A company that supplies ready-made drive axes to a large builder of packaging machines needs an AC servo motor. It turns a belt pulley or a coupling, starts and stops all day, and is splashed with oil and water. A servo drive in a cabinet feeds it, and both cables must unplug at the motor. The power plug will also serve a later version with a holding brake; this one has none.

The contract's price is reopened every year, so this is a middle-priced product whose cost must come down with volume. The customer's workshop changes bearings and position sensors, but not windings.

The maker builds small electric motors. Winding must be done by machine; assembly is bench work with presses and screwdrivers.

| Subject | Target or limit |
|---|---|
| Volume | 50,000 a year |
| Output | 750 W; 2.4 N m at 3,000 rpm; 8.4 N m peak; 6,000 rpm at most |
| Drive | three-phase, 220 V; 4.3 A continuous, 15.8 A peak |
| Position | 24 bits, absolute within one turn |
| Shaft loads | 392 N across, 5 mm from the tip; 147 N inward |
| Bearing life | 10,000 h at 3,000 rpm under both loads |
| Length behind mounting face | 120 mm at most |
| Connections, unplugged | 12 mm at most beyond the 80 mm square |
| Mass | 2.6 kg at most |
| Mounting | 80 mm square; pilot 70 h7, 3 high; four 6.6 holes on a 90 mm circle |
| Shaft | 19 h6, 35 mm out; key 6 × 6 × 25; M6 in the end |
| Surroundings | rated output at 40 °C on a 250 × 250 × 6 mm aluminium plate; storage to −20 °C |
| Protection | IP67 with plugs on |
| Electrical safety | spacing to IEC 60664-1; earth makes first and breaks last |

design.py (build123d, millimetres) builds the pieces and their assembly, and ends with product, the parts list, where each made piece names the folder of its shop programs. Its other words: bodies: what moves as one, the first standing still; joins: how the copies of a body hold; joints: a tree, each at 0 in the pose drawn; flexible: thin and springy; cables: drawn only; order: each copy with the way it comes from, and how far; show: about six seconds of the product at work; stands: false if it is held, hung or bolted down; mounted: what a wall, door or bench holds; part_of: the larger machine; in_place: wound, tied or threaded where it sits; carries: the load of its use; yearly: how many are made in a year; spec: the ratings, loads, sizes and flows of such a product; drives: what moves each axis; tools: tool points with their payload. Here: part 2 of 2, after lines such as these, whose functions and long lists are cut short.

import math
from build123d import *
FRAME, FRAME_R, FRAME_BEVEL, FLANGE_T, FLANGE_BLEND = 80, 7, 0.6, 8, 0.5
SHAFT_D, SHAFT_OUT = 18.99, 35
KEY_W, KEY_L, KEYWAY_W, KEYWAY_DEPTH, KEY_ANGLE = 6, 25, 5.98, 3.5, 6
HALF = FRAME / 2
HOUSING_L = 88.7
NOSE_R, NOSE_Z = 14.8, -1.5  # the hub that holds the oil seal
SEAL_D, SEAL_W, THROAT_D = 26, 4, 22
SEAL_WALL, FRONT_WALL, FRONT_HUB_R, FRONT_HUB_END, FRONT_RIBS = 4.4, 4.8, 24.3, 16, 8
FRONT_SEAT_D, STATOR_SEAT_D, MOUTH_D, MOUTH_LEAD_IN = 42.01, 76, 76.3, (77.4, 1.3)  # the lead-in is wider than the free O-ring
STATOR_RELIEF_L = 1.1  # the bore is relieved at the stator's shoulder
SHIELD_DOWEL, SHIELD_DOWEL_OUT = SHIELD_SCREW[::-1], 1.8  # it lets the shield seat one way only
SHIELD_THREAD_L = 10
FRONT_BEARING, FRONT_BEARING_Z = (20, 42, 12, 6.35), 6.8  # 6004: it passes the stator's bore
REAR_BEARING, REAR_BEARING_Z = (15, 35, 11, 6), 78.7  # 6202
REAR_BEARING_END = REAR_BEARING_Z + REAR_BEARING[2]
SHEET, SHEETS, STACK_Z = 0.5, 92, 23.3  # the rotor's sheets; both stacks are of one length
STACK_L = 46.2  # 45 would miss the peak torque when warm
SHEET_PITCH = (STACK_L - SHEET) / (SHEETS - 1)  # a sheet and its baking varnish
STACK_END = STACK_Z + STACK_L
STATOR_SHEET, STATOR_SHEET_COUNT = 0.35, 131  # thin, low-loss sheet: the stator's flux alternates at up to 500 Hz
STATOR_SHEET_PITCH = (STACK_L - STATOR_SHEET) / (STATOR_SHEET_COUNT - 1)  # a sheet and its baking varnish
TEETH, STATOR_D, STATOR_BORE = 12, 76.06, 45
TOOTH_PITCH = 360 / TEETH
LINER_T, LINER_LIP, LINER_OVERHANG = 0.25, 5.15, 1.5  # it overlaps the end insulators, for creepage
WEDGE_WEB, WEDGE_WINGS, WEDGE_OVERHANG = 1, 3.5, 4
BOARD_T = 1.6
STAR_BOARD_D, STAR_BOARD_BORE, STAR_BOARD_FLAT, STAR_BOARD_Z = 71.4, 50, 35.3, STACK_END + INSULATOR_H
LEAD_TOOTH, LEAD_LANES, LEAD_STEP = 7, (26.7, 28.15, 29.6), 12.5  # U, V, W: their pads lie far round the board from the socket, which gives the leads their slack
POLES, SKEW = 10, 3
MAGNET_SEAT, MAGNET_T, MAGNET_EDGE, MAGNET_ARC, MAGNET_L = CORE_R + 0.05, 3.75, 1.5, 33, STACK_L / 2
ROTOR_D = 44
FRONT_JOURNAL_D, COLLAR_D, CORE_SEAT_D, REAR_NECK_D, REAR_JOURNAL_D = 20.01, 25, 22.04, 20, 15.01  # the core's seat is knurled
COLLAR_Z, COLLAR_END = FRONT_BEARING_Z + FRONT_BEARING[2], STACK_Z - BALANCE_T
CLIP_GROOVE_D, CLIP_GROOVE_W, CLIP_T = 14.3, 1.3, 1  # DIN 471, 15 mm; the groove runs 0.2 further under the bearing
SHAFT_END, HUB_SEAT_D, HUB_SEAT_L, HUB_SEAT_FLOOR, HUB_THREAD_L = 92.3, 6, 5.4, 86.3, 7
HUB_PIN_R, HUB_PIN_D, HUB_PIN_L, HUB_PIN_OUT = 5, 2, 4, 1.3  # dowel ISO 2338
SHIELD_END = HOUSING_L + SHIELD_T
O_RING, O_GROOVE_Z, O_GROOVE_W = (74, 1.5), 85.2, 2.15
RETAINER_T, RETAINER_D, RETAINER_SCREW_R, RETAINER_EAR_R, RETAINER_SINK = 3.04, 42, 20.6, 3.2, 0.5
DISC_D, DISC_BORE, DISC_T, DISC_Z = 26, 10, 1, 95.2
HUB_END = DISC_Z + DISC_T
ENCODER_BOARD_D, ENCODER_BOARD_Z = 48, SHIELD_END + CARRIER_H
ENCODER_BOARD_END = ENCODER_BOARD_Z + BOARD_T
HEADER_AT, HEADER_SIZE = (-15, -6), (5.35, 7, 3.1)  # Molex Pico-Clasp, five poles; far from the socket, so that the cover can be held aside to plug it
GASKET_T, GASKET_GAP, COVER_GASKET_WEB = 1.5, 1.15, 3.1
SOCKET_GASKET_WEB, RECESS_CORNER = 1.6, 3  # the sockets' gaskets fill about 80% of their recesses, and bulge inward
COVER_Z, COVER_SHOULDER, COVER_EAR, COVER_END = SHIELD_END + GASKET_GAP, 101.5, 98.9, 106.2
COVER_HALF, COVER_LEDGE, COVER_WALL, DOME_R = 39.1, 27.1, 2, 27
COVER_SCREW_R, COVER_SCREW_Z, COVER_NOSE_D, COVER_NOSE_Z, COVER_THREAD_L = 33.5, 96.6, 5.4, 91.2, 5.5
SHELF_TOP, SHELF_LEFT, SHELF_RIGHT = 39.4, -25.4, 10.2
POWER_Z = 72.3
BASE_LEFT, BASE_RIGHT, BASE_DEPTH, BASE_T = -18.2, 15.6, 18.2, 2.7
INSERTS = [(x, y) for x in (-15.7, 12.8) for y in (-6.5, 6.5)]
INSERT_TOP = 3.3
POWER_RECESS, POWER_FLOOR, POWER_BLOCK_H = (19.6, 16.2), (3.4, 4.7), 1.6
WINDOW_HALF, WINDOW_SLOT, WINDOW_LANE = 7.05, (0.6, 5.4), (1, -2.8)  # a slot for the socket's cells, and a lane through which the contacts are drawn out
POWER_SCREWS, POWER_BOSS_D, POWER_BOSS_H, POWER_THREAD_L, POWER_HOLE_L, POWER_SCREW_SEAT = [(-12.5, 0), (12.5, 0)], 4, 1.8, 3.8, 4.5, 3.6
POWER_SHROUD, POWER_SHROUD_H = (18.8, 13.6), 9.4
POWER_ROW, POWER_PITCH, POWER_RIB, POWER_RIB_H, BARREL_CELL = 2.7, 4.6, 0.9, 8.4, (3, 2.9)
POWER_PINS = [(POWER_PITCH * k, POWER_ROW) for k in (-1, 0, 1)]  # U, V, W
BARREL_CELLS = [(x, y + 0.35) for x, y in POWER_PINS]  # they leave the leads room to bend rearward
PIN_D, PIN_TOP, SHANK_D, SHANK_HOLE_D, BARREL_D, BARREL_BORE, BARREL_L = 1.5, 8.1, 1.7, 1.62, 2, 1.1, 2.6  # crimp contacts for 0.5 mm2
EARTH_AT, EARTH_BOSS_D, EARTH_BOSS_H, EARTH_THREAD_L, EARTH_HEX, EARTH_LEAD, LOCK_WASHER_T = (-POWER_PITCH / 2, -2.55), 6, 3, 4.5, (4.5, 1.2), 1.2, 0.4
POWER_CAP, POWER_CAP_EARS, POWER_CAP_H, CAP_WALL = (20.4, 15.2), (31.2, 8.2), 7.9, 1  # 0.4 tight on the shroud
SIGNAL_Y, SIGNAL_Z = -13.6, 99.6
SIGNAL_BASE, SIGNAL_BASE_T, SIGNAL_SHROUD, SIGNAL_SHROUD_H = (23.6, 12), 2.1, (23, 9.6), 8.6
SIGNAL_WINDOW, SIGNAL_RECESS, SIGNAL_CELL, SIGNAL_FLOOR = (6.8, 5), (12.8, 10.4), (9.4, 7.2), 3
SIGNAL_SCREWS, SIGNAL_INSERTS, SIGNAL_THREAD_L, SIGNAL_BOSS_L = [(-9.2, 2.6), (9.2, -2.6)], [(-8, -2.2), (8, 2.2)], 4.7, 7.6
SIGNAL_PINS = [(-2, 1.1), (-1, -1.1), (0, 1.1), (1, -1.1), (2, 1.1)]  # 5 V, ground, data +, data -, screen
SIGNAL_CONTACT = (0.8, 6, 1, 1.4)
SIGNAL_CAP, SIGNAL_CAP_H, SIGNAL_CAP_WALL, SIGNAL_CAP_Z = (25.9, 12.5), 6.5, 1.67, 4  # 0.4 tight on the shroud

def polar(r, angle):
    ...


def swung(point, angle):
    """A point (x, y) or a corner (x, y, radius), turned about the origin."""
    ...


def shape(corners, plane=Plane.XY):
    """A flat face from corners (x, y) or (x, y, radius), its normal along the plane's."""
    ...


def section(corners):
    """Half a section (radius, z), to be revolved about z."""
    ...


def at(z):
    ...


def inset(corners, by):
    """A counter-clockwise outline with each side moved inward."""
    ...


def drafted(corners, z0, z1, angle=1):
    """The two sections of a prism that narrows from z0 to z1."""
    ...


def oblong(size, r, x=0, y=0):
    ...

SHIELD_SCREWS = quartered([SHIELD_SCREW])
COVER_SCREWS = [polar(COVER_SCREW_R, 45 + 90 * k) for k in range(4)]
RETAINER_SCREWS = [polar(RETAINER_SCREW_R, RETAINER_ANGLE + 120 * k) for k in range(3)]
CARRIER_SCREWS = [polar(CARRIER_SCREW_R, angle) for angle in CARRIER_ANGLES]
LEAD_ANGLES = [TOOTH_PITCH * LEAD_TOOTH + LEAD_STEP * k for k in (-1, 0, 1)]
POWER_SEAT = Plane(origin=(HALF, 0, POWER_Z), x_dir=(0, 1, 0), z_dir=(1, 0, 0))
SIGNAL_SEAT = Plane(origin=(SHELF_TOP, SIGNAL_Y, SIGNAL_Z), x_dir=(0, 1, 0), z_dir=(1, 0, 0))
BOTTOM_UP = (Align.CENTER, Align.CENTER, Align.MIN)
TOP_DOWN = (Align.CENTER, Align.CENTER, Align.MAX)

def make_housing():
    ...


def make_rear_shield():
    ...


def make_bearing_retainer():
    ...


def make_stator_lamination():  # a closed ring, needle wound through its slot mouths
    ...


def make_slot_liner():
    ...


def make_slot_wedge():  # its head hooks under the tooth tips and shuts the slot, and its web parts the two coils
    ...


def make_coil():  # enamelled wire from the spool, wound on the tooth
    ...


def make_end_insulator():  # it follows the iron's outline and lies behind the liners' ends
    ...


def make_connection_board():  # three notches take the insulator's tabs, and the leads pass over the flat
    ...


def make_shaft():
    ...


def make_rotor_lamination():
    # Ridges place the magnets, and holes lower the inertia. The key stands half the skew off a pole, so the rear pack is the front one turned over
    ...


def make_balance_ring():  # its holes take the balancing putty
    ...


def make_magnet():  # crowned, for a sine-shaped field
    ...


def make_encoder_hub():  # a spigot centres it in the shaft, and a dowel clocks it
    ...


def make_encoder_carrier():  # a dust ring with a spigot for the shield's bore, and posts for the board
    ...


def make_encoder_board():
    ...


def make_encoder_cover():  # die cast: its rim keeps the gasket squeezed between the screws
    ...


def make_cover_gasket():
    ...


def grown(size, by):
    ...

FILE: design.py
def socket_gasket(recess):
    """It lies against the recess's outer wall."""
    outside = grown(recess, -0.05)
    with BuildPart() as gasket:
        with BuildSketch():
            RectangleRounded(*outside, RECESS_CORNER)
            RectangleRounded(*grown(outside, -SOCKET_GASKET_WEB), RECESS_CORNER - SOCKET_GASKET_WEB, mode=Mode.SUBTRACT)
        extrude(amount=GASKET_T)
    return gasket.part


def make_power_gasket():
    return socket_gasket(POWER_RECESS)


def make_signal_gasket():
    return socket_gasket(SIGNAL_RECESS)


EARTH_SEAT = EARTH_BOSS_H + LOCK_WASHER_T
POWER_BLOCK = oblong(grown((2 * WINDOW_HALF, WINDOW_SLOT[1] - WINDOW_SLOT[0]), -0.17), 1.4, 0, sum(WINDOW_SLOT) / 2)


def make_power_socket():
    under, floor = POWER_FLOOR
    inside = grown(POWER_SHROUD, -1.3)
    with BuildPart() as socket:
        loft(drafted(oblong((BASE_RIGHT - BASE_LEFT, BASE_DEPTH), 2, (BASE_RIGHT + BASE_LEFT) / 2), 0, BASE_T), ruled=True)
        chamfer(socket.edges().group_by(Axis.Z)[-1], 0.3)
        with Locations(*[(x, y, BASE_T - 1) for x, y in INSERTS]):
            Cone(2.3, 2.2, INSERT_TOP - BASE_T + 1, align=BOTTOM_UP)
        # Pads for the screws' heads, under the cap's ears
        loft(drafted(oblong((2 * POWER_SCREWS[1][0] + 3.9, 5.8), 1), BASE_T, POWER_SCREW_SEAT), ruled=True)
        # Shroud for the plug; ribs part the phases from each other and from the earth pin, and key the plug
        loft(drafted(oblong(POWER_SHROUD, 1.5), BASE_T, POWER_SHROUD_H, 0.6), ruled=True)
        loft(drafted(oblong(inside, 0.8), POWER_SHROUD_H, floor, 0.6), ruled=True, mode=Mode.SUBTRACT)
        cross, rear = POWER_ROW - 2, inside[1] / 2 + 0.4
        loft(drafted(oblong((inside[0] + 0.8, POWER_RIB), 0, 0, cross), floor, POWER_RIB_H, 0.6), ruled=True)
        for x in (-POWER_PITCH / 2, POWER_PITCH / 2):
            loft(drafted(oblong((POWER_RIB, rear - cross), 0, x, (rear + cross) / 2), floor, POWER_RIB_H, 0.6), ruled=True)
        # Underneath: the gasket's recess, and a block that lines the window, with a deep cell for each crimp
        loft(drafted(oblong(POWER_RECESS, RECESS_CORNER), 0, GASKET_GAP), ruled=True, mode=Mode.SUBTRACT)
        loft(drafted(POWER_BLOCK, GASKET_GAP, -POWER_BLOCK_H, 0.6), ruled=True)
        for x, y in BARREL_CELLS:
            loft(drafted(oblong(BARREL_CELL, 1.1, x, y), -POWER_BLOCK_H, under, 0.6), ruled=True, mode=Mode.SUBTRACT)
        with Locations(at(under)), Locations(*POWER_PINS):
            Cylinder(SHANK_HOLE_D / 2, floor - under, align=BOTTOM_UP, mode=Mode.SUBTRACT)
        # Seats for the housing's bosses, and a hole for the earth pin's hexagon
        with Locations(*POWER_SCREWS):
            Cone(POWER_BOSS_D / 2 + 0.2, POWER_BOSS_D / 2 + 0.15, POWER_BOSS_H, align=BOTTOM_UP, mode=Mode.SUBTRACT)
            Hole(2.3 / 2)
        with Locations(at(GASKET_GAP)), Locations(EARTH_AT):
            Cone(EARTH_BOSS_D / 2 + 0.25, EARTH_BOSS_D / 2 + 0.2, EARTH_SEAT + 0.15 - GASKET_GAP, align=BOTTOM_UP, mode=Mode.SUBTRACT)
            Cylinder(0.61 * EARTH_HEX[0], floor - GASKET_GAP, align=BOTTOM_UP, mode=Mode.SUBTRACT)
        with Locations(*[(x, EARTH_AT[1], floor) for x in (2.8, 5.8)]):  # positions A and B, blind without a brake
            Cone(0.75, 0.8, 2.4, align=TOP_DOWN, mode=Mode.SUBTRACT)
        with Locations(*INSERTS):
            Hole(1.5)
    return socket.part


def signal_shroud():
    """Two corners are left out for the socket's screws."""
    (w, d), (x, y) = SIGNAL_SHROUD, SIGNAL_SCREWS[1]
    half = [(x - 2.7, -d / 2, 1), (x - 2.7, y + 2.2, 1), (w / 2, y + 2.2, 1), (w / 2, d / 2, 1.2)]
    return [*half, *[swung(c, 180) for c in half]]


def make_signal_socket():
    with BuildPart() as socket:
        loft(drafted(oblong(SIGNAL_BASE, 1.5), 0, SIGNAL_BASE_T), ruled=True)
        loft(drafted(signal_shroud(), SIGNAL_BASE_T, SIGNAL_SHROUD_H, 0.6), ruled=True)
        # A cell for the contacts, keyed by a rib; the plug's seal is screwed down on its rim
        loft(drafted(oblong(SIGNAL_CELL, 0.8), SIGNAL_SHROUD_H, SIGNAL_FLOOR, 0.6), ruled=True, mode=Mode.SUBTRACT)
        loft(drafted(oblong((1.2, 1.6), 0.55, 3, -SIGNAL_CELL[1] / 2), SIGNAL_FLOOR, SIGNAL_SHROUD_H - 0.6, 0.6), ruled=True)
        with Locations(at(SIGNAL_SHROUD_H)), Locations(*SIGNAL_INSERTS):
            Cylinder(1.5, 3, align=TOP_DOWN, mode=Mode.SUBTRACT)
            Cone(1.2, 1.28, SIGNAL_SHROUD_H - SIGNAL_BASE_T, align=TOP_DOWN, mode=Mode.SUBTRACT)
        with Locations(*SIGNAL_SCREWS):
            Hole(2.3 / 2)
        loft(drafted(oblong(SIGNAL_RECESS, RECESS_CORNER), 0, GASKET_GAP), ruled=True, mode=Mode.SUBTRACT)
        with Locations(at(GASKET_GAP)), Locations(*SIGNAL_PINS):
            add(contact_blank(*SIGNAL_CONTACT), mode=Mode.SUBTRACT)
        with Locations((-3, -1.1, SIGNAL_FLOOR), (3, -1.1, SIGNAL_FLOOR)):  # the two unused positions
            Cone(0.5, 0.53, 1, align=TOP_DOWN, mode=Mode.SUBTRACT)
    return socket.part


def contact_section(pin_d, pin_l, cup_d, cup_l):
    # A solder cup, a collar that the socket's floor is moulded round, and a pin; the floor begins at z = 0
    hollow, depth, collar = 0.3 * cup_d, -0.25 * cup_l, cup_d / 2 + 0.15
    return [(0, depth), (hollow, depth), (hollow, -cup_l), (cup_d / 2, -cup_l), (cup_d / 2, 0.7), (collar, 0.7), (collar, 1.2), (pin_d / 2, 1.2), *pin_tip(pin_d, pin_l)]


def pin_tip(d, top):
    return [(d / 2, top - 0.4 * d), (d / 4, top), (0, top)]


def contact_blank(*sizes):
    """The room that a contact takes in the mould."""
    outside = contact_section(*sizes)[3:]
    return Solid.revolve(section([(0, outside[0][1]), *outside]), 360, Axis.Z)


def make_signal_contact():
    with BuildPart() as contact:
        revolve(section(contact_section(*SIGNAL_CONTACT)), Axis.Z)
    return contact.part


# A crimp barrel that stops under the socket's floor, a knurled shank that bites into it, and a pin; the floor begins at z = 0
SHANK_L = POWER_FLOOR[1] - POWER_FLOOR[0]
POWER_CONTACT = [(0, -0.5), (BARREL_BORE / 2, -0.5), (BARREL_BORE / 2, -BARREL_L), (BARREL_D / 2, -BARREL_L), (BARREL_D / 2, 0), (SHANK_D / 2, 0), (SHANK_D / 2, SHANK_L - 0.1),
                 (PIN_D / 2, SHANK_L + 0.2), *pin_tip(PIN_D, PIN_TOP - POWER_FLOOR[0])]


def make_power_contact():
    with BuildPart() as contact:
        revolve(section(POWER_CONTACT), Axis.Z)
    return contact.part


EARTH_TIP, EARTH_NECK_D, EARTH_RUN_OUT = -LOCK_WASHER_T - EARTH_THREAD_L, 2.68, 0.5
EARTH_PIN = [(PIN_D / 2, EARTH_HEX[1]), *pin_tip(PIN_D, PIN_TOP + EARTH_LEAD - EARTH_SEAT)]


def make_earth_pin():  # an M3 stud with a hexagon and a contact pin
    with BuildPart() as pin:
        revolve(section([(0, EARTH_TIP), (1.5, EARTH_TIP), (1.5, -EARTH_RUN_OUT), (EARTH_NECK_D / 2, -EARTH_RUN_OUT), (EARTH_NECK_D / 2, EARTH_HEX[1]), *EARTH_PIN]), Axis.Z)
        with BuildSketch():
            RegularPolygon(EARTH_HEX[0] / 2, 6, major_radius=False)
        extrude(amount=EARTH_HEX[1])
    return pin.part


def cross_outline():
    (w, d), (span, ear) = POWER_CAP, POWER_CAP_EARS
    half = [(w / 2, -d / 2, 1.4), (w / 2, -ear / 2, 0.6), (span / 2, -ear / 2, 1.2), (span / 2, ear / 2, 1.2), (w / 2, ear / 2, 0.6), (w / 2, d / 2, 1.4)]
    return [*half, *[swung(c, 180) for c in half]]


def make_power_cap():
    with BuildPart() as cap:
        loft(drafted(cross_outline(), 0, POWER_CAP_H, 0.6), ruled=True)
        # The pull tab
        tab_l = 5
        extrude(shape(oblong((tab_l, POWER_CAP_EARS[1] - 0.4), 0.8, BASE_LEFT + tab_l / 2), at(POWER_CAP_H)), amount=-1.2)
        loft(drafted(inset(cross_outline(), CAP_WALL), 0, POWER_CAP_H - 1.2, 0.6), ruled=True, mode=Mode.SUBTRACT)
        chamfer(cap.edges().group_by(Axis.Z)[-1], 0.3)
    return cap.part


def make_signal_cap():
    with BuildPart() as cap:
        loft(drafted(oblong(SIGNAL_CAP, 2.4), 0, SIGNAL_CAP_H, 0.6), ruled=True)
        fillet(cap.edges().group_by(Axis.Z)[-1], 0.6)
        loft(drafted(oblong(grown(SIGNAL_CAP, -SIGNAL_CAP_WALL), 1.1), 0, SIGNAL_SHROUD_H - SIGNAL_CAP_Z, 0.6), ruled=True, mode=Mode.SUBTRACT)
    return cap.part


# ---------------------------------------------------------------- Bought parts
def make_magnet_band():
    with BuildPart() as band:
        with BuildSketch():
            Circle(ROTOR_D / 2)
            Circle(MAGNET_SEAT + MAGNET_T, mode=Mode.SUBTRACT)
        extrude(amount=STACK_L)
    return band.part


def make_code_disc():
    with BuildPart() as disc:
        with BuildSketch():
            Circle(DISC_D / 2)
            Circle(DISC_BORE / 2, mode=Mode.SUBTRACT)
        extrude(amount=DISC_T)
        chamfer(disc.edges().filter_by(GeomType.CIRCLE), 0.2)
    return disc.part


def inner_ring(bore, outside, width, ball):
    pitch_r = (bore + outside) / 4
    land = pitch_r - 0.3 * ball
    with BuildPart() as part:
        revolve(section([(bore / 2, 0, 0.5), (land, 0), (land, width), (bore / 2, width, 0.5)]), Axis.Z)
        with Locations(at(width / 2)):
            Torus(pitch_r, ball / 2 + 0.02, mode=Mode.SUBTRACT)
    return part.part


def outer_ring(bore, outside, width, ball):
    """With its two shields, which lie a little below its faces."""
    pitch_r = (bore + outside) / 4
    land, lip = pitch_r + 0.3 * ball, pitch_r - 0.3 * ball + 0.3
    with BuildPart() as part:
        revolve(section([(land, 0), (outside / 2, 0, 0.6), (outside / 2, width, 0.6), (land, width)]), Axis.Z)
        for z in (0.3, width - 0.9):
            revolve(section([(lip, z), (land, z), (land, z + 0.6), (lip, z + 0.6)]), Axis.Z)
        with Locations(at(width / 2)):
            Torus(pitch_r, ball / 2)  # the row of balls
    return part.part


def make_wave_washer():
    """Four waves, drawn 0.1 into each face that it presses on."""
    thickness, gap = 0.46, FRONT_BEARING_Z - FRONT_WALL
    rise = (gap + 0.2 - thickness) / 2
    wave = lambda r: Edge.make_spline([(*polar(r, a), rise * (1 + math.cos(math.radians(4 * a))) - 0.1) for a in range(0, 360, 9)], periodic=True)
    with BuildPart() as washer:
        add(Solid.extrude(Face.make_surface_from_curves(wave(17.4), wave(20.8)), (0, 0, thickness)))
    return washer.part


def make_oil_seal():
    """A rubber-covered case, a sprung lip on its open side and a dust lip at its back. The open side faces out, against the machine's oil and water."""
    lip, case = FRONT_JOURNAL_D / 2 - 0.15, SEAL_D / 2 + 0.05
    with BuildPart() as seal:
        revolve(section([(case, 0.2), (case, SEAL_W - 0.4), (case - 0.3, SEAL_W), (case - 1, SEAL_W), (case - 1, 1.6), (lip + 1.1, 1.6), (lip + 1.3, 3.5), (lip + 0.5, 3.5), (lip, 2.8), (lip + 0.5, 1.5),
                         (lip + 0.1, 0.6), (lip + 0.4, 0.4), (lip + 0.9, 0.9), (lip + 1.3, 0.9), (lip + 1.5, 0), (case - 0.2, 0)]), Axis.Z)
    return seal.part


def make_o_ring():
    with BuildPart() as o_ring:
        Torus(sum(O_RING) / 2, O_RING[1] / 2)
    return o_ring.part


def make_circlip():
    with BuildPart() as clip:
        with BuildSketch():
            with Locations((-0.5, 0)):
                Circle(8.9)
            with Locations((8.9, -2), (8.9, 2)):
                Circle(1.7)
                Circle(0.85, mode=Mode.SUBTRACT)
            Circle(CLIP_GROOVE_D / 2, mode=Mode.SUBTRACT)
            Rectangle(12, 1, align=(Align.MIN, Align.CENTER), mode=Mode.SUBTRACT)
        extrude(amount=CLIP_T)
    return clip.part


def make_key():
    with BuildPart() as key:
        with BuildSketch(Plane.YZ.offset(SHAFT_D / 2 - KEYWAY_DEPTH)):
            SlotOverall(2 * KEY_L, KEY_W, rotation=90)
        extrude(amount=KEY_W)
        split(bisect_by=Plane.XY)
        chamfer([e for e in key.edges() if e.bounding_box().max.Z > 0.1 and e.bounding_box().size.X < 0.01], 0.3)
    return key.part


def make_shaft_sleeve():
    """Clear film, shrunk over shaft and key for shipping."""
    top, film = SHAFT_D / 2 - KEYWAY_DEPTH + KEY_W, 0.15
    with BuildPart() as sleeve:
        with BuildSketch():
            for grow, mode in ((film, Mode.ADD), (0, Mode.SUBTRACT)):
                Circle(SHAFT_D / 2 + grow, mode=mode)
                Polygon((7, -KEY_W / 2 - 2.5 - grow), (top + grow, -KEY_W / 2 - grow), (top + grow, KEY_W / 2 + grow), (7, KEY_W / 2 + 2.5 + grow), align=None, mode=mode)
        extrude(amount=29)
    return sleeve.part


def make_dowel():
    r, c = HUB_PIN_D / 2, 0.2
    with BuildPart() as dowel:
        revolve(section([(0, 0), (r - c, 0), (r, c), (r, HUB_PIN_L - c), (r - c, HUB_PIN_L), (0, HUB_PIN_L)]), Axis.Z)
    return dowel.part


def make_lock_washer():
    with BuildPart() as washer:
        with BuildSketch():
            Circle(3)
            Circle(1.6, mode=Mode.SUBTRACT)
            with PolarLocations(1.6, 7):
                Rectangle(1.2, 0.4, mode=Mode.SUBTRACT)
        extrude(amount=LOCK_WASHER_T)
    return washer.part


def make_harness_header():
    length, width, height = HEADER_SIZE
    with BuildPart() as header:
        Box(length, width, height, align=BOTTOM_UP)
        with Locations((length / 2, 0, 0.5)):
            Box(3, width - 1.2, height - 1, align=(Align.MAX, Align.CENTER, Align.MIN), mode=Mode.SUBTRACT)
    return header.part


def make_harness_plug():
    length, width, height = HEADER_SIZE
    with BuildPart() as plug:
        with Locations((length / 2, 0, 0.5)):
            Box(3, width - 1.2 + 0.06, height - 1, align=(Align.MAX, Align.CENTER, Align.MIN))  # tight on its side ribs
        with Locations((length / 2, 0, 0.1)):
            Box(2, width, height - 0.1, align=(Align.MIN, Align.CENTER, Align.MIN))
    return plug.part


def socket_screw(d, length):
    """ISO 4762."""
    head, key = {2: (3.8, 1.5), 2.5: (4.5, 2), 3: (5.5, 2.5), 4: (7, 3)}[d]
    with BuildPart() as screw:
        revolve(section([(0, -length), (0.38 * d, -length), (d / 2, 0.12 * d - length), (d / 2, 0), (head / 2, 0), (head / 2, 0.9 * d), (head / 2 - 0.09 * d, d), (0, d)]), Axis.Z)
        with BuildSketch(at(d)):
            RegularPolygon(key / 2, 6, major_radius=False)
        extrude(amount=-0.55 * d, mode=Mode.SUBTRACT)
    return screw.part


def button_screw(length):
    """ISO 7380 M3."""
    with BuildPart() as screw:
        revolve(section([(0, -length), (1.15, -length), (1.5, 0.36 - length), (1.5, 0), (2.85, 0), (2.85, 0.25), (2.2, 1.3, 2), (1.2, 1.65), (0, 1.65)]), Axis.Z)
        with BuildSketch(at(1.65)):
            RegularPolygon(1, 6, major_radius=False)
        extrude(amount=-1, mode=Mode.SUBTRACT)
    return screw.part


def make_insert():
    with BuildPart() as insert:
        revolve(section([(1, 0), (1.5, 0), (1.5, -3), (1, -3)]), Axis.Z)
    return insert.part


# ---------------------------------------------------------------- Places
MOTOR = Plane(origin=(0, 0, HALF), x_dir=(0, 0, 1), z_dir=(0, 1, 0)).location
POWER, SIGNAL = MOTOR * POWER_SEAT.location, MOTOR * SIGNAL_SEAT.location
FLIP = Rot(180, 0, 0)


def fixed(z, angle=0, spot=(0, 0)):
    return MOTOR * Pos(*spot, z) * Rot(0, 0, angle)


def turning(z, angle=0):
    return fixed(z, KEY_ANGLE + angle)


if __name__ == "__main__":
    stator_lamination, rotor_lamination, insulator, liner, coil = make_stator_lamination(), make_rotor_lamination(), make_end_insulator(), make_slot_liner(), make_coil()
    magnet, balance_ring, insert, wedge, signal_screw = make_magnet(), make_balance_ring(), make_insert(), make_slot_wedge(), socket_screw(2, 6)
    power_contact, signal_contact = make_power_contact(), make_signal_contact()
    shield_screw, retainer_screw, cover_screw, board_screw, power_screw = socket_screw(4, 12), socket_screw(3, 16), socket_screw(3, 10), socket_screw(2.5, 12), socket_screw(2, 5)
    assembly = Compound(children=[
        MOTOR * make_housing(),  # Housing-1
        MOTOR * make_rear_shield(),  # Rear shield-1
        MOTOR * make_encoder_cover(),  # Encoder cover-1
        fixed(SHIELD_END - (GASKET_T - GASKET_GAP) / 2) * make_cover_gasket(),  # Cover gasket-1
        fixed(O_GROOVE_Z + O_GROOVE_W / 2) * make_o_ring(),  # Shield O-ring-1
        fixed(NOSE_Z + SEAL_W) * FLIP * make_oil_seal(),  # Oil seal-1
        *[fixed(STACK_Z + STATOR_SHEET_PITCH * k) * stator_lamination for k in range(STATOR_SHEET_COUNT)],  # Stator lamination
        fixed(STACK_Z) * FLIP * insulator,  # End insulator-1
        fixed(STACK_END) * insulator,  # End insulator-2
        *[fixed(STACK_Z - LINER_OVERHANG, TOOTH_PITCH * (k + 0.5)) * liner for k in range(TEETH)],  # Slot liner
        *[fixed(STACK_Z, TOOTH_PITCH * k) * coil for k in range(TEETH)],  # Coil
        *[fixed(STACK_Z - WEDGE_OVERHANG, TOOTH_PITCH * (k + 0.5)) * wedge for k in range(TEETH)],  # Slot wedge
        fixed(STAR_BOARD_Z) * make_connection_board(),  # Connection board-1
        turning(0) * make_shaft(),  # Shaft-1
        turning(-SHAFT_OUT) * make_key(),  # Key-1
        turning(1 - SHAFT_OUT) * make_shaft_sleeve(),  # Shaft sleeve-1
        *[turning(STACK_Z + SHEET_PITCH * k) * rotor_lamination for k in range(SHEETS // 2)],  # Rotor lamination
        *[turning(STACK_Z + SHEET_PITCH * k + SHEET) * FLIP * rotor_lamination for k in range(SHEETS // 2, SHEETS)],  # Rotor lamination
        *[turning(STACK_Z + MAGNET_L * row + 0.05, SKEW * (row - 0.5) + 360 / POLES * k) * magnet for row in range(2) for k in range(POLES)],  # Magnet
        turning(STACK_Z) * make_magnet_band(),  # Magnet band-1
        turning(COLLAR_END) * balance_ring,  # Balance ring-1
        turning(STACK_END) * balance_ring,  # Balance ring-2
        turning(FRONT_BEARING_Z) * inner_ring(*FRONT_BEARING),  # Front bearing inner ring-1
        fixed(FRONT_BEARING_Z) * outer_ring(*FRONT_BEARING),  # Front bearing outer ring-1
        fixed(FRONT_WALL) * make_wave_washer(),  # Wave washer-1
        turning(REAR_BEARING_Z) * inner_ring(*REAR_BEARING),  # Rear bearing inner ring-1
        fixed(REAR_BEARING_Z) * outer_ring(*REAR_BEARING),  # Rear bearing outer ring-1
        turning(REAR_BEARING_END) * make_circlip(),  # Circlip-1
        fixed(REAR_BEARING_Z - RETAINER_T) * make_bearing_retainer(),  # Bearing retainer-1
        *[fixed(SHIELD_END - RETAINER_SINK, spot=s) * retainer_screw for s in RETAINER_SCREWS],  # Retainer screw
        *[fixed(SHIELD_END, spot=s) * shield_screw for s in SHIELD_SCREWS],  # Shield screw
        *[fixed(COVER_SCREW_Z, spot=s) * cover_screw for s in COVER_SCREWS],  # Cover screw
        turning(SHAFT_END + HUB_PIN_OUT - HUB_PIN_L) * Pos(-HUB_PIN_R, 0) * make_dowel(),  # Hub dowel-1
        fixed(HOUSING_L + SHIELD_DOWEL_OUT - HUB_PIN_L, spot=SHIELD_DOWEL) * make_dowel(),  # Shield dowel-1
        turning(0) * make_encoder_hub(),  # Encoder hub-1
        turning(DISC_Z) * make_code_disc(),  # Code disc-1
        turning(HUB_END) * button_screw(16),  # Hub screw-1
        fixed(SHIELD_END) * make_encoder_carrier(),  # Encoder carrier-1
        fixed(ENCODER_BOARD_Z) * make_encoder_board(),  # Encoder board-1
        *[fixed(ENCODER_BOARD_END, spot=s) * board_screw for s in CARRIER_SCREWS],  # Board screw
        fixed(ENCODER_BOARD_END, spot=HEADER_AT) * make_harness_header(),  # Harness header-1
        fixed(ENCODER_BOARD_END, spot=HEADER_AT) * make_harness_plug(),  # Harness plug-1
        POWER * make_power_socket(),  # Power socket-1
        POWER * Pos(0, 0, (GASKET_GAP - GASKET_T) / 2) * make_power_gasket(),  # Power gasket-1
        *[POWER * Pos(x, y, POWER_FLOOR[0]) * power_contact for x, y in POWER_PINS],  # Power contact
        POWER * Pos(*EARTH_AT, EARTH_BOSS_H) * make_lock_washer(),  # Earth washer-1
        POWER * Pos(*EARTH_AT, EARTH_SEAT) * make_earth_pin(),  # Earth pin-1
        *[POWER * Pos(x, y, INSERT_TOP) * insert for x, y in INSERTS],  # Plug insert
        *[POWER * Pos(x, y, POWER_SCREW_SEAT) * power_screw for x, y in POWER_SCREWS],  # Power socket screw
        POWER * Pos(0, 0, BASE_T) * make_power_cap(),  # Power cap-1
        SIGNAL * make_signal_socket(),  # Signal socket-1
        SIGNAL * Pos(0, 0, (GASKET_GAP - GASKET_T) / 2) * make_signal_gasket(),  # Signal gasket-1
        *[SIGNAL * Pos(x, y, GASKET_GAP) * signal_contact for x, y in SIGNAL_PINS],  # Signal contact
        *[SIGNAL * Pos(x, y, SIGNAL_SHROUD_H) * insert for x, y in SIGNAL_INSERTS],  # Plug insert
        *[SIGNAL * Pos(x, y, SIGNAL_BASE_T) * signal_screw for x, y in SIGNAL_SCREWS],  # Signal socket screw
        SIGNAL * Pos(0, 0, SIGNAL_CAP_Z) * make_signal_cap(),  # Signal cap-1
    ])


# ---------------------------------------------------------------- The product
def copies(name, count):
    return [f"{name}-{k + 1}" for k in range(count)]


def world(up, right, station):
    return [right, station, HALF + up]


def thread(d, pitch, start, end, male=False):
    return {"male": male, "d": d, "pitch": pitch, "from": list(start), "to": list(end)}


def made(folder, material, finish, **more):
    return {"folder": folder, "material": material, "finish": finish, **more}


REAR, FRONT, UP, DOWN = [0, 1, 0], [0, -1, 0], [0, 0, 1], [0, 0, -1]
STATOR_SHEETS, ROTOR_SHEETS = copies("Stator lamination", STATOR_SHEET_COUNT), copies("Rotor lamination", SHEETS)
COILS, LINERS, MAGNETS = copies("Coil", TEETH), copies("Slot liner", TEETH), copies("Magnet", 2 * POLES)
WEDGES, PHASE_CONTACTS, PLUG_INSERTS = copies("Slot wedge", TEETH), copies("Power contact", 3), copies("Plug insert", 6)
ROTOR_PACKS = {"front pack": ROTOR_SHEETS[:SHEETS // 2], "rear pack": ROTOR_SHEETS[SHEETS // 2:]}
LEAD_D, LEAD_BEND, LEAD_SLOPE, SIGNAL_WIRE_D = 1.4, 4.3, 60, 0.7


def put(names, way, travel):
    return {"put": [names] if isinstance(names, str) else names, "from": way, "travel": travel}


def cable(d, colour, through):
    return {"d": d, "finish": f"{colour} plastic", "through": [["frame", point, way] for point, way in through]}


def phase_lead(pin, lane, pad_angle, colour):
    """From the crimp over the board's flat, and more than half round the board to its pad. While the rotor is out it can run straight across, and then gives 35 mm at the window."""
    (y, back), (c, s), straight = pin, polar(1, LEAD_SLOPE), 1.4
    x0, z0 = HALF + POWER_FLOOR[0] - BARREL_L, POWER_Z + back
    x1, z1 = x0 - LEAD_BEND * s - straight * c / 2, z0 + LEAD_BEND * (1 - c) + straight * s / 2
    level, pad_z = 2 * z1 - z0, STAR_BOARD_Z + BOARD_T
    first, last = math.degrees(math.asin((y + LEAD_BEND) / (lane + LEAD_BEND))), pad_angle - math.degrees(LEAD_BEND / lane)
    on_lane = lambda angle, z: (world(*polar(lane, angle), z), [polar(1, angle)[0], 0, -polar(1, angle)[1]])
    return cable(LEAD_D, colour, [(world(x0, y, z0), DOWN), (world(x1, y, z1), [0, s, -c]), (world(2 * x1 - x0, y, level), DOWN),
                                  *[on_lane(first + (last - first) * k / 6, level) for k in range(6)], on_lane(last, pad_z + LEAD_BEND), (world(*polar(lane, pad_angle), pad_z), FRONT)])


def signal_wire(k, colour):
    """Down through the cover's neck, and in a slack bow over the board's parts into the plug."""
    (x, y), over, plug = SIGNAL_PINS[k], COVER_END - COVER_WALL - 0.9, HEADER_AT[0] + HEADER_SIZE[0] / 2 + 2
    cup = SHELF_TOP + GASKET_GAP - SIGNAL_CONTACT[3]
    through = [world(cup, SIGNAL_Y + x, SIGNAL_Z + y), world(cup - 3.5, SIGNAL_Y + x, SIGNAL_Z + y), world(DOME_R - 2, SIGNAL_Y + x, over), world(4, x - 3, over),
               world(plug, HEADER_AT[1] + x, ENCODER_BOARD_END + HEADER_SIZE[2] / 2)]
    return cable(SIGNAL_WIRE_D, colour, [(p, DOWN) for p in through])


product = {
    "name": "AC servo motor, 750 W, 80 mm flange",
    "yearly": 50000,
    "pieces": {
        # It is painted as cast; the mounting face, the pilot's rim, the joint face and the seats are then machined bright. One finish is listed
        "Housing": made("housing", "aluminium A380", "#3b3e43 paint", threads=[
            *[thread(4, 0.7, (*s, HOUSING_L), (*s, HOUSING_L - SHIELD_THREAD_L)) for s in SHIELD_SCREWS],
            *[thread(2, 0.4, (HALF + POWER_BOSS_H, y, POWER_Z), (HALF + POWER_BOSS_H - POWER_THREAD_L, y, POWER_Z)) for y, _ in POWER_SCREWS],
            thread(3, 0.5, (HALF + EARTH_BOSS_H, EARTH_AT[0], POWER_Z + EARTH_AT[1]), (STATOR_SEAT_D / 2, EARTH_AT[0], POWER_Z + EARTH_AT[1]))]),
        "Rear shield": made("rear_shield", "aluminium A380", "#3b3e43 paint"),
        "Encoder cover": made("encoder_cover", "aluminium A380", "#3b3e43 paint"),
        "Cover gasket": made("cover_gasket", "rubber NBR", "black rubber"),
        "Stator lamination": made("stator_lamination", "electrical steel M270-35A", "steel"),
        "End insulator": made("end_insulator", "PBT-GF30 V0", "black plastic"),
        "Slot liner": made("slot_liner", "PET", "white plastic", flexible=True),
        "Slot wedge": made("slot_wedge", "PBT-GF30 V0", "#e6dfcf plastic"),
        "Connection board": made("connection_board", "FR4", "green plastic"),
        "Shaft": made("shaft", "steel C45", "steel"),
        "Rotor lamination": made("rotor_lamination", "electrical steel M400-50A", "steel"),
        "Balance ring": made("balance_ring", "aluminium 5052-H32", "aluminium"),
        "Bearing retainer": made("bearing_retainer", "structural steel S355", "zinc steel"),
        "Encoder carrier": made("encoder_carrier", "PBT-GF30 V0", "#e6dfcf plastic"),
        "Encoder board": made("encoder_board", "FR4", "green plastic"),
        "Power socket": made("power_socket", "PBT-GF30 V0", "#26282c plastic"),
        "Power contact": made("power_contact", "brass C260", "gold"),
        "Earth pin": made("earth_pin", "brass C260", "gold", threads=[thread(3, 0.5, (0, 0, EARTH_TIP), (0, 0, -EARTH_RUN_OUT), male=True)]),
        "Power gasket": made("power_gasket", "rubber NBR", "black rubber"),
        "Power cap": made("power_cap", "TPE", "#34373c plastic"),
        "Signal socket": made("signal_socket", "PBT-GF30 V0", "#26282c plastic"),
        "Signal contact": made("signal_contact", "brass C260", "gold"),
        "Signal gasket": made("signal_gasket", "rubber NBR", "black rubber"),
        "Signal cap": made("signal_cap", "TPE", "#34373c plastic"),
        "Front bearing inner ring": {"bought": "BEARING 6004"},
        "Front bearing outer ring": {"bought": "BEARING 6004"},
        "Rear bearing inner ring": {"bought": "BEARING 6202"},
        "Rear bearing outer ring": {"bought": "BEARING 6202"},
        "Wave washer": {"bought": "bearing preload wave spring for a 42 mm bore, 0.46 thick, 3.05 free, 99 N at 2 high", "material": "spring steel", "finish": "blackened steel", "grams": 1.5, "flexible": True},
        "Circlip": {"bought": "circlip DIN 471 15 x 1", "material": "spring steel", "finish": "blackened steel", "grams": 0.7, "flexible": True},
        "Oil seal": {"bought": "radial shaft seal 20 x 26 x 4 NBR", "material": "rubber NBR", "finish": "black rubber", "grams": 2},
        "Shield O-ring": {"bought": "ORING 74x1.5"},
        "Key": {"bought": "parallel key DIN 6885 AB 6 x 6 x 25", "material": "steel C45", "finish": "steel", "grams": 7},
        "Shaft sleeve": {"bought": "clear shrink sleeve 22 x 0.15", "material": "PVC", "finish": "clear", "grams": 0.4, "flexible": True},
        # Only the wire is bought: the maker winds it on the teeth
        "Coil": {"bought": "enamelled copper wire 0.8, grade 2, 200 C: 4.4 m, 35 turns", "material": "copper", "finish": "copper", "grams": 19.6, "flexible": True},
        "Magnet": {"bought": "NdFeB arc magnet N48SH 11 x 23 x 3.75, nickel plated", "material": "neodymium", "finish": "nickel", "grams": 6},
        "Magnet band": {"bought": "aramid banding tape in epoxy, 0.15 thick", "material": "aramid", "finish": "#c9a93c plastic", "grams": 1.3},
        # Disc and hub are bought as one: the disc's maker centres it and glues it on
        "Encoder hub": {"bought": "reflective absolute code disc 26 x 10 x 1, chrome on glass, centred within 0.005 and glued on its hub", "material": "aluminium 6061-T6", "finish": "aluminium", "grams": 1.9},
        "Code disc": {"bought": "reflective absolute code disc 26 x 10 x 1, chrome on glass, centred within 0.005 and glued on its hub", "material": "glass", "finish": "chrome", "grams": 1.1},
        "Earth washer": {"bought": "serrated lock washer DIN 6798 J 3.2", "material": "spring steel", "finish": "zinc steel", "grams": 0.06},
        "Harness header": {"bought": "Molex Pico-Clasp 202396-0507 header, 5 poles, 105 C", "material": "PA6", "finish": "#e6dfcf plastic", "grams": 0.1},
        "Harness plug": {"bought": "Molex Pico-Clasp 501330-0500 keyed plug, 5 poles, 105 C", "material": "PA6", "finish": "white plastic", "grams": 0.1},
        "Plug insert": {"bought": "INSERT M2x3"},
        "Shield screw": {"bought": "ISO4762 M4x12", "finish": "blackened steel"},
        "Retainer screw": {"bought": "ISO4762 M3x16"},
        "Cover screw": {"bought": "ISO4762 M3x10", "finish": "blackened steel"},
        "Hub dowel": {"bought": "ISO2338 2x4"},
        "Shield dowel": {"bought": "ISO2338 2x4"},
        "Hub screw": {"bought": "ISO7380 M3x16"},
        "Board screw": {"bought": "ISO4762 M2.5x12"},
        "Power socket screw": {"bought": "ISO4762 M2x5"},
        "Signal socket screw": {"bought": "ISO4762 M2x6"},
    },
    "bodies": {
        "frame": ["Housing-1"],
        "rotor": ["Shaft-1", "Key-1", "Shaft sleeve-1", *ROTOR_SHEETS, *MAGNETS, "Magnet band-1", "Balance ring-1", "Balance ring-2", "Front bearing inner ring-1",
                  "Rear bearing inner ring-1", "Circlip-1", "Hub dowel-1", "Encoder hub-1", "Code disc-1", "Hub screw-1"],
    },

    "joins": [
        # The laminations are stacked on keyed mandrels, and bonded into packs by their baking varnish
        *[[a, b, "glue"] for pack in (STATOR_SHEETS, *ROTOR_PACKS.values()) for a, b in zip(pack, pack[1:])],
        # The first sheets lie in the bore's relief, and are held by their bond to the rest
        *[[sheet, "Housing-1", "press"] for sheet in STATOR_SHEETS[int(STATOR_RELIEF_L / STATOR_SHEET_PITCH):]],  # shrunk into the heated housing; the retaining adhesive isn't listed
        # The wired stator is dipped in resin, which coats the solder joints and bonds its pieces to all that they touch; one neighbour of each is listed
        ["End insulator-1", STATOR_SHEETS[0], "glue"], ["End insulator-2", STATOR_SHEETS[-1], "glue"],
        *[[liner, STATOR_SHEETS[STATOR_SHEET_COUNT // 2], "glue"] for liner in LINERS],
        *[[wedge, liner, "glue"] for wedge, liner in zip(WEDGES, LINERS)],
        *[[piece, "End insulator-2", "glue"] for piece in (*COILS, "Connection board-1")],
        *[[coil, "Connection board-1", "solder"] for coil in COILS],
        *[[piece, "Shaft-1", "press"] for piece in (*ROTOR_SHEETS, "Balance ring-1", "Balance ring-2", "Front bearing inner ring-1", "Rear bearing inner ring-1", "Key-1", "Hub dowel-1")],
        *[[magnet, other, "glue"] for k, magnet in enumerate(MAGNETS) for other in (f"Balance ring-{k // POLES + 1}", "Magnet band-1")],
        # Thread locker on the screws that turn or shake; the earth pin has a serrated washer
        ["Hub screw-1", "Shaft-1", "glue"],
        *[[screw, "Bearing retainer-1", "glue"] for screw in copies("Retainer screw", 3)],
        *[[screw, "Housing-1", "glue"] for screw in (*copies("Shield screw", 4), *copies("Power socket screw", 2))],
        *[[screw, "Rear shield-1", "glue"] for screw in (*copies("Board screw", 3), *copies("Cover screw", 4))],
        *[[screw, "Encoder cover-1", "glue"] for screw in copies("Signal socket screw", 2)],
        ["Shaft sleeve-1", "Shaft-1", "press"],  # shrunk on
        ["Oil seal-1", "Housing-1", "press"],
        ["Shield dowel-1", "Housing-1", "press"],
        ["Code disc-1", "Encoder hub-1", "glue"],
        ["Harness header-1", "Encoder board-1", "solder"],
        ["Harness plug-1", "Harness header-1", "press"],  # its friction lock
        *[[contact, "Power socket-1", "press"] for contact in PHASE_CONTACTS],
        *[["Signal socket-1", contact, "overmould"] for contact in copies("Signal contact", 5)],
        *[[insert, socket, "press"] for insert, socket in zip(PLUG_INSERTS, 4 * ["Power socket-1"] + 2 * ["Signal socket-1"])],  # knurled and set hot
        ["Power cap-1", "Power socket-1", "press"], ["Signal cap-1", "Signal socket-1", "press"],
    ],
    "joints": [{"name": "shaft", "type": "hinge", "on": "frame", "moves": "rotor", "at": world(0, 0, FRONT_BEARING_Z + FRONT_BEARING[2] / 2), "axis": FRONT}],
    # 140 turns a phase give 2.57 N m at 4.3 A and 8.8 N m at 15.8 A when cold, and 2.46 and 8.4 when warm; 6,000 rpm at most
    "drives": [{"joint": "shaft", "by": ["Coil-1", "Magnet-1"], "rated": 2.4, "peak": 8.4, "speed": 36000, "brake": False}],
    "tools": [{"on": "Shaft-1", "at": world(0, 0, 5 - SHAFT_OUT), "payload_kg": 40}],  # it carries no tool: this is the 392 N that a belt may pull across the shaft
    # Supply and stop: both rails come from the servo drive in its cabinet. Breaker, current limit and overload trip are there, and the stop button opens its contactor.
    #   Power, 3 x 220 V, 4.3 A (15.8 A peak): crimp contacts 1 to 3 in the keyed socket - red, white and black 0.5 mm2 leads - connection board - twelve coils in star.
    #   Earth: contact 4 is a stud of its own, screwed into a bare boss of the housing on a serrated washer; shield and cover are bonded by their bare seats and screws.
    #   Encoder, 5 V, 0.1 A: five contacts - harness and keyed plug - encoder board (3.3 V regulator, optical chip, controller, memory, RS-485).
    #   There is no brake, fan or other sensor.
    "cables": [
        *[phase_lead(*lead) for lead in zip(POWER_PINS, LEAD_LANES, LEAD_ANGLES, ("red", "white", "black"))],
        *[signal_wire(k, colour) for k, colour in enumerate(("brown", "blue", "white", "orange", "green"))],
    ],
    "order": [
        {"group": "stator", "steps": [
            {"put": STATOR_SHEETS[:1]},
            *[put(sheet, REAR, 5) for sheet in STATOR_SHEETS[1:]],
            put(LINERS, REAR, 50), put("End insulator-1", FRONT, 10), put("End insulator-2", REAR, 10),
            {"put": COILS, "in_place": "wound"},
            put(WEDGES, REAR, 62), put("Connection board-1", REAR, 10)]},
        *[{"group": name, "steps": [{"put": pack[:1]}, *[put(sheet, REAR, 5) for sheet in pack[1:]]]} for name, pack in ROTOR_PACKS.items()],
        {"group": "shield", "steps": [{"put": ["Rear shield-1"]}, put("Shield O-ring-1", FRONT, 15)]},
        {"group": "rotor", "steps": [
            {"put": ["Shaft-1"]}, put("Hub dowel-1", REAR, 5),
            *[put(piece, REAR, 75) for piece in ("Balance ring-1", "@front pack", "@rear pack", "Balance ring-2")],
            *[put(magnet, [y, 0, x], 10) for k, magnet in enumerate(MAGNETS) for x, y in [polar(1, KEY_ANGLE + SKEW * (k // POLES - 0.5) + 360 / POLES * k)]],
            {"put": ["Magnet band-1"], "in_place": "wound"},
            put(["Front bearing inner ring-1", "Front bearing outer ring-1"], FRONT, 60),
            put("Bearing retainer-1", REAR, 25),
            put(["Rear bearing inner ring-1", "Rear bearing outer ring-1"], REAR, 20),
            put("Circlip-1", REAR, 10), put("@shield", REAR, 25), put(copies("Retainer screw", 3), REAR, 22)]},
        {"group": "power socket", "steps": [
            {"put": ["Power socket-1"]}, put(PLUG_INSERTS[:4], UP, 10), put("Power gasket-1", DOWN, 5), put(PHASE_CONTACTS, DOWN, 12)]},
        {"group": "signal socket", "steps": [
            {"put": copies("Signal contact", 5)}, put("Signal socket-1", UP, 10), put(PLUG_INSERTS[4:], UP, 10), put("Signal gasket-1", DOWN, 5)]},
        {"group": "cover", "steps": [
            {"put": ["Encoder cover-1"]}, put("@signal socket", UP, 10), put(copies("Signal socket screw", 2), UP, 15), put("Cover gasket-1", FRONT, 5)]},
        {"group": "encoder board", "steps": [{"put": ["Encoder board-1"]}, put("Harness header-1", REAR, 5)]},
        {"group": "disc", "steps": [{"put": ["Encoder hub-1"]}, put("Code disc-1", REAR, 6)]},  # it comes so from the disc's maker
        {"put": ["Housing-1"]},
        # The stator brings its three leads, with the contacts crimped on. While the rear is open they are drawn out through the window and pressed into the socket;
        # the slack is then drawn back, laid round the board and tacked with silicone. Nothing is wired to the shield, so it and the rotor come out freely
        put("@stator", REAR, 80), put("Earth washer-1", UP, 5), put("Earth pin-1", UP, 10), put("@power socket", UP, 12), put(copies("Power socket screw", 2), UP, 15),
        put("Shield dowel-1", REAR, 5), put("Wave washer-1", REAR, 90), put("@rotor", REAR, 130), put(copies("Shield screw", 4), REAR, 18),
        put("Oil seal-1", FRONT, 45),
        put("@disc", REAR, 12), put("Hub screw-1", REAR, 22), put("Encoder carrier-1", REAR, 10),
        put("@encoder board", REAR, 10), put(copies("Board screw", 3), REAR, 16), {"put": ["Harness plug-1"], "path": [[0, 0, 3.5], [0, 6, 0]]},
        put("@cover", REAR, 20), put(copies("Cover screw", 4), REAR, 22),
        put("Key-1", [polar(1, KEY_ANGLE)[1], 0, polar(1, KEY_ANGLE)[0]], 10), put("Shaft sleeve-1", FRONT, 35), put(["Power cap-1", "Signal cap-1"], UP, 12),
    ],
    "show": [{"move": {"shaft": 90}, "seconds": 0.6}, {"move": {"shaft": 180}, "seconds": 0.6}, {"move": {"shaft": 360}, "seconds": 0.8},
             {"move": {"shaft": 1440}, "seconds": 2, "steady": True}, {"move": {"shaft": 0}, "seconds": 2}],
    "stands": False,
    "mounted": ["Housing-1"],
    "part_of": "servo axis of a machine",
    "carries": [{"on": ["Shaft-1"], "newtons": 392}],
    # The watts are those at the shaft, and IP67 holds with the plugs screwed on; the caps only keep dust out in shipping
    "spec": {"size": [FRAME, COVER_END + SHAFT_OUT, None], "grams": 2300, "volts": 220, "watts": 750, "ip": 67,
             "mates": [["Housing-1", "PCD 90"], ["Shaft-1", "M6"]],
             "loads": [{"on": "Shaft-1", "newtons": 392, "way": DOWN, "at": world(0, 0, 5 - SHAFT_OUT)}, {"on": "Shaft-1", "newtons": 147, "way": REAR, "at": world(0, 0, -SHAFT_OUT)},
                       {"joint": "shaft", "newton_metres": 8.4}]},
}
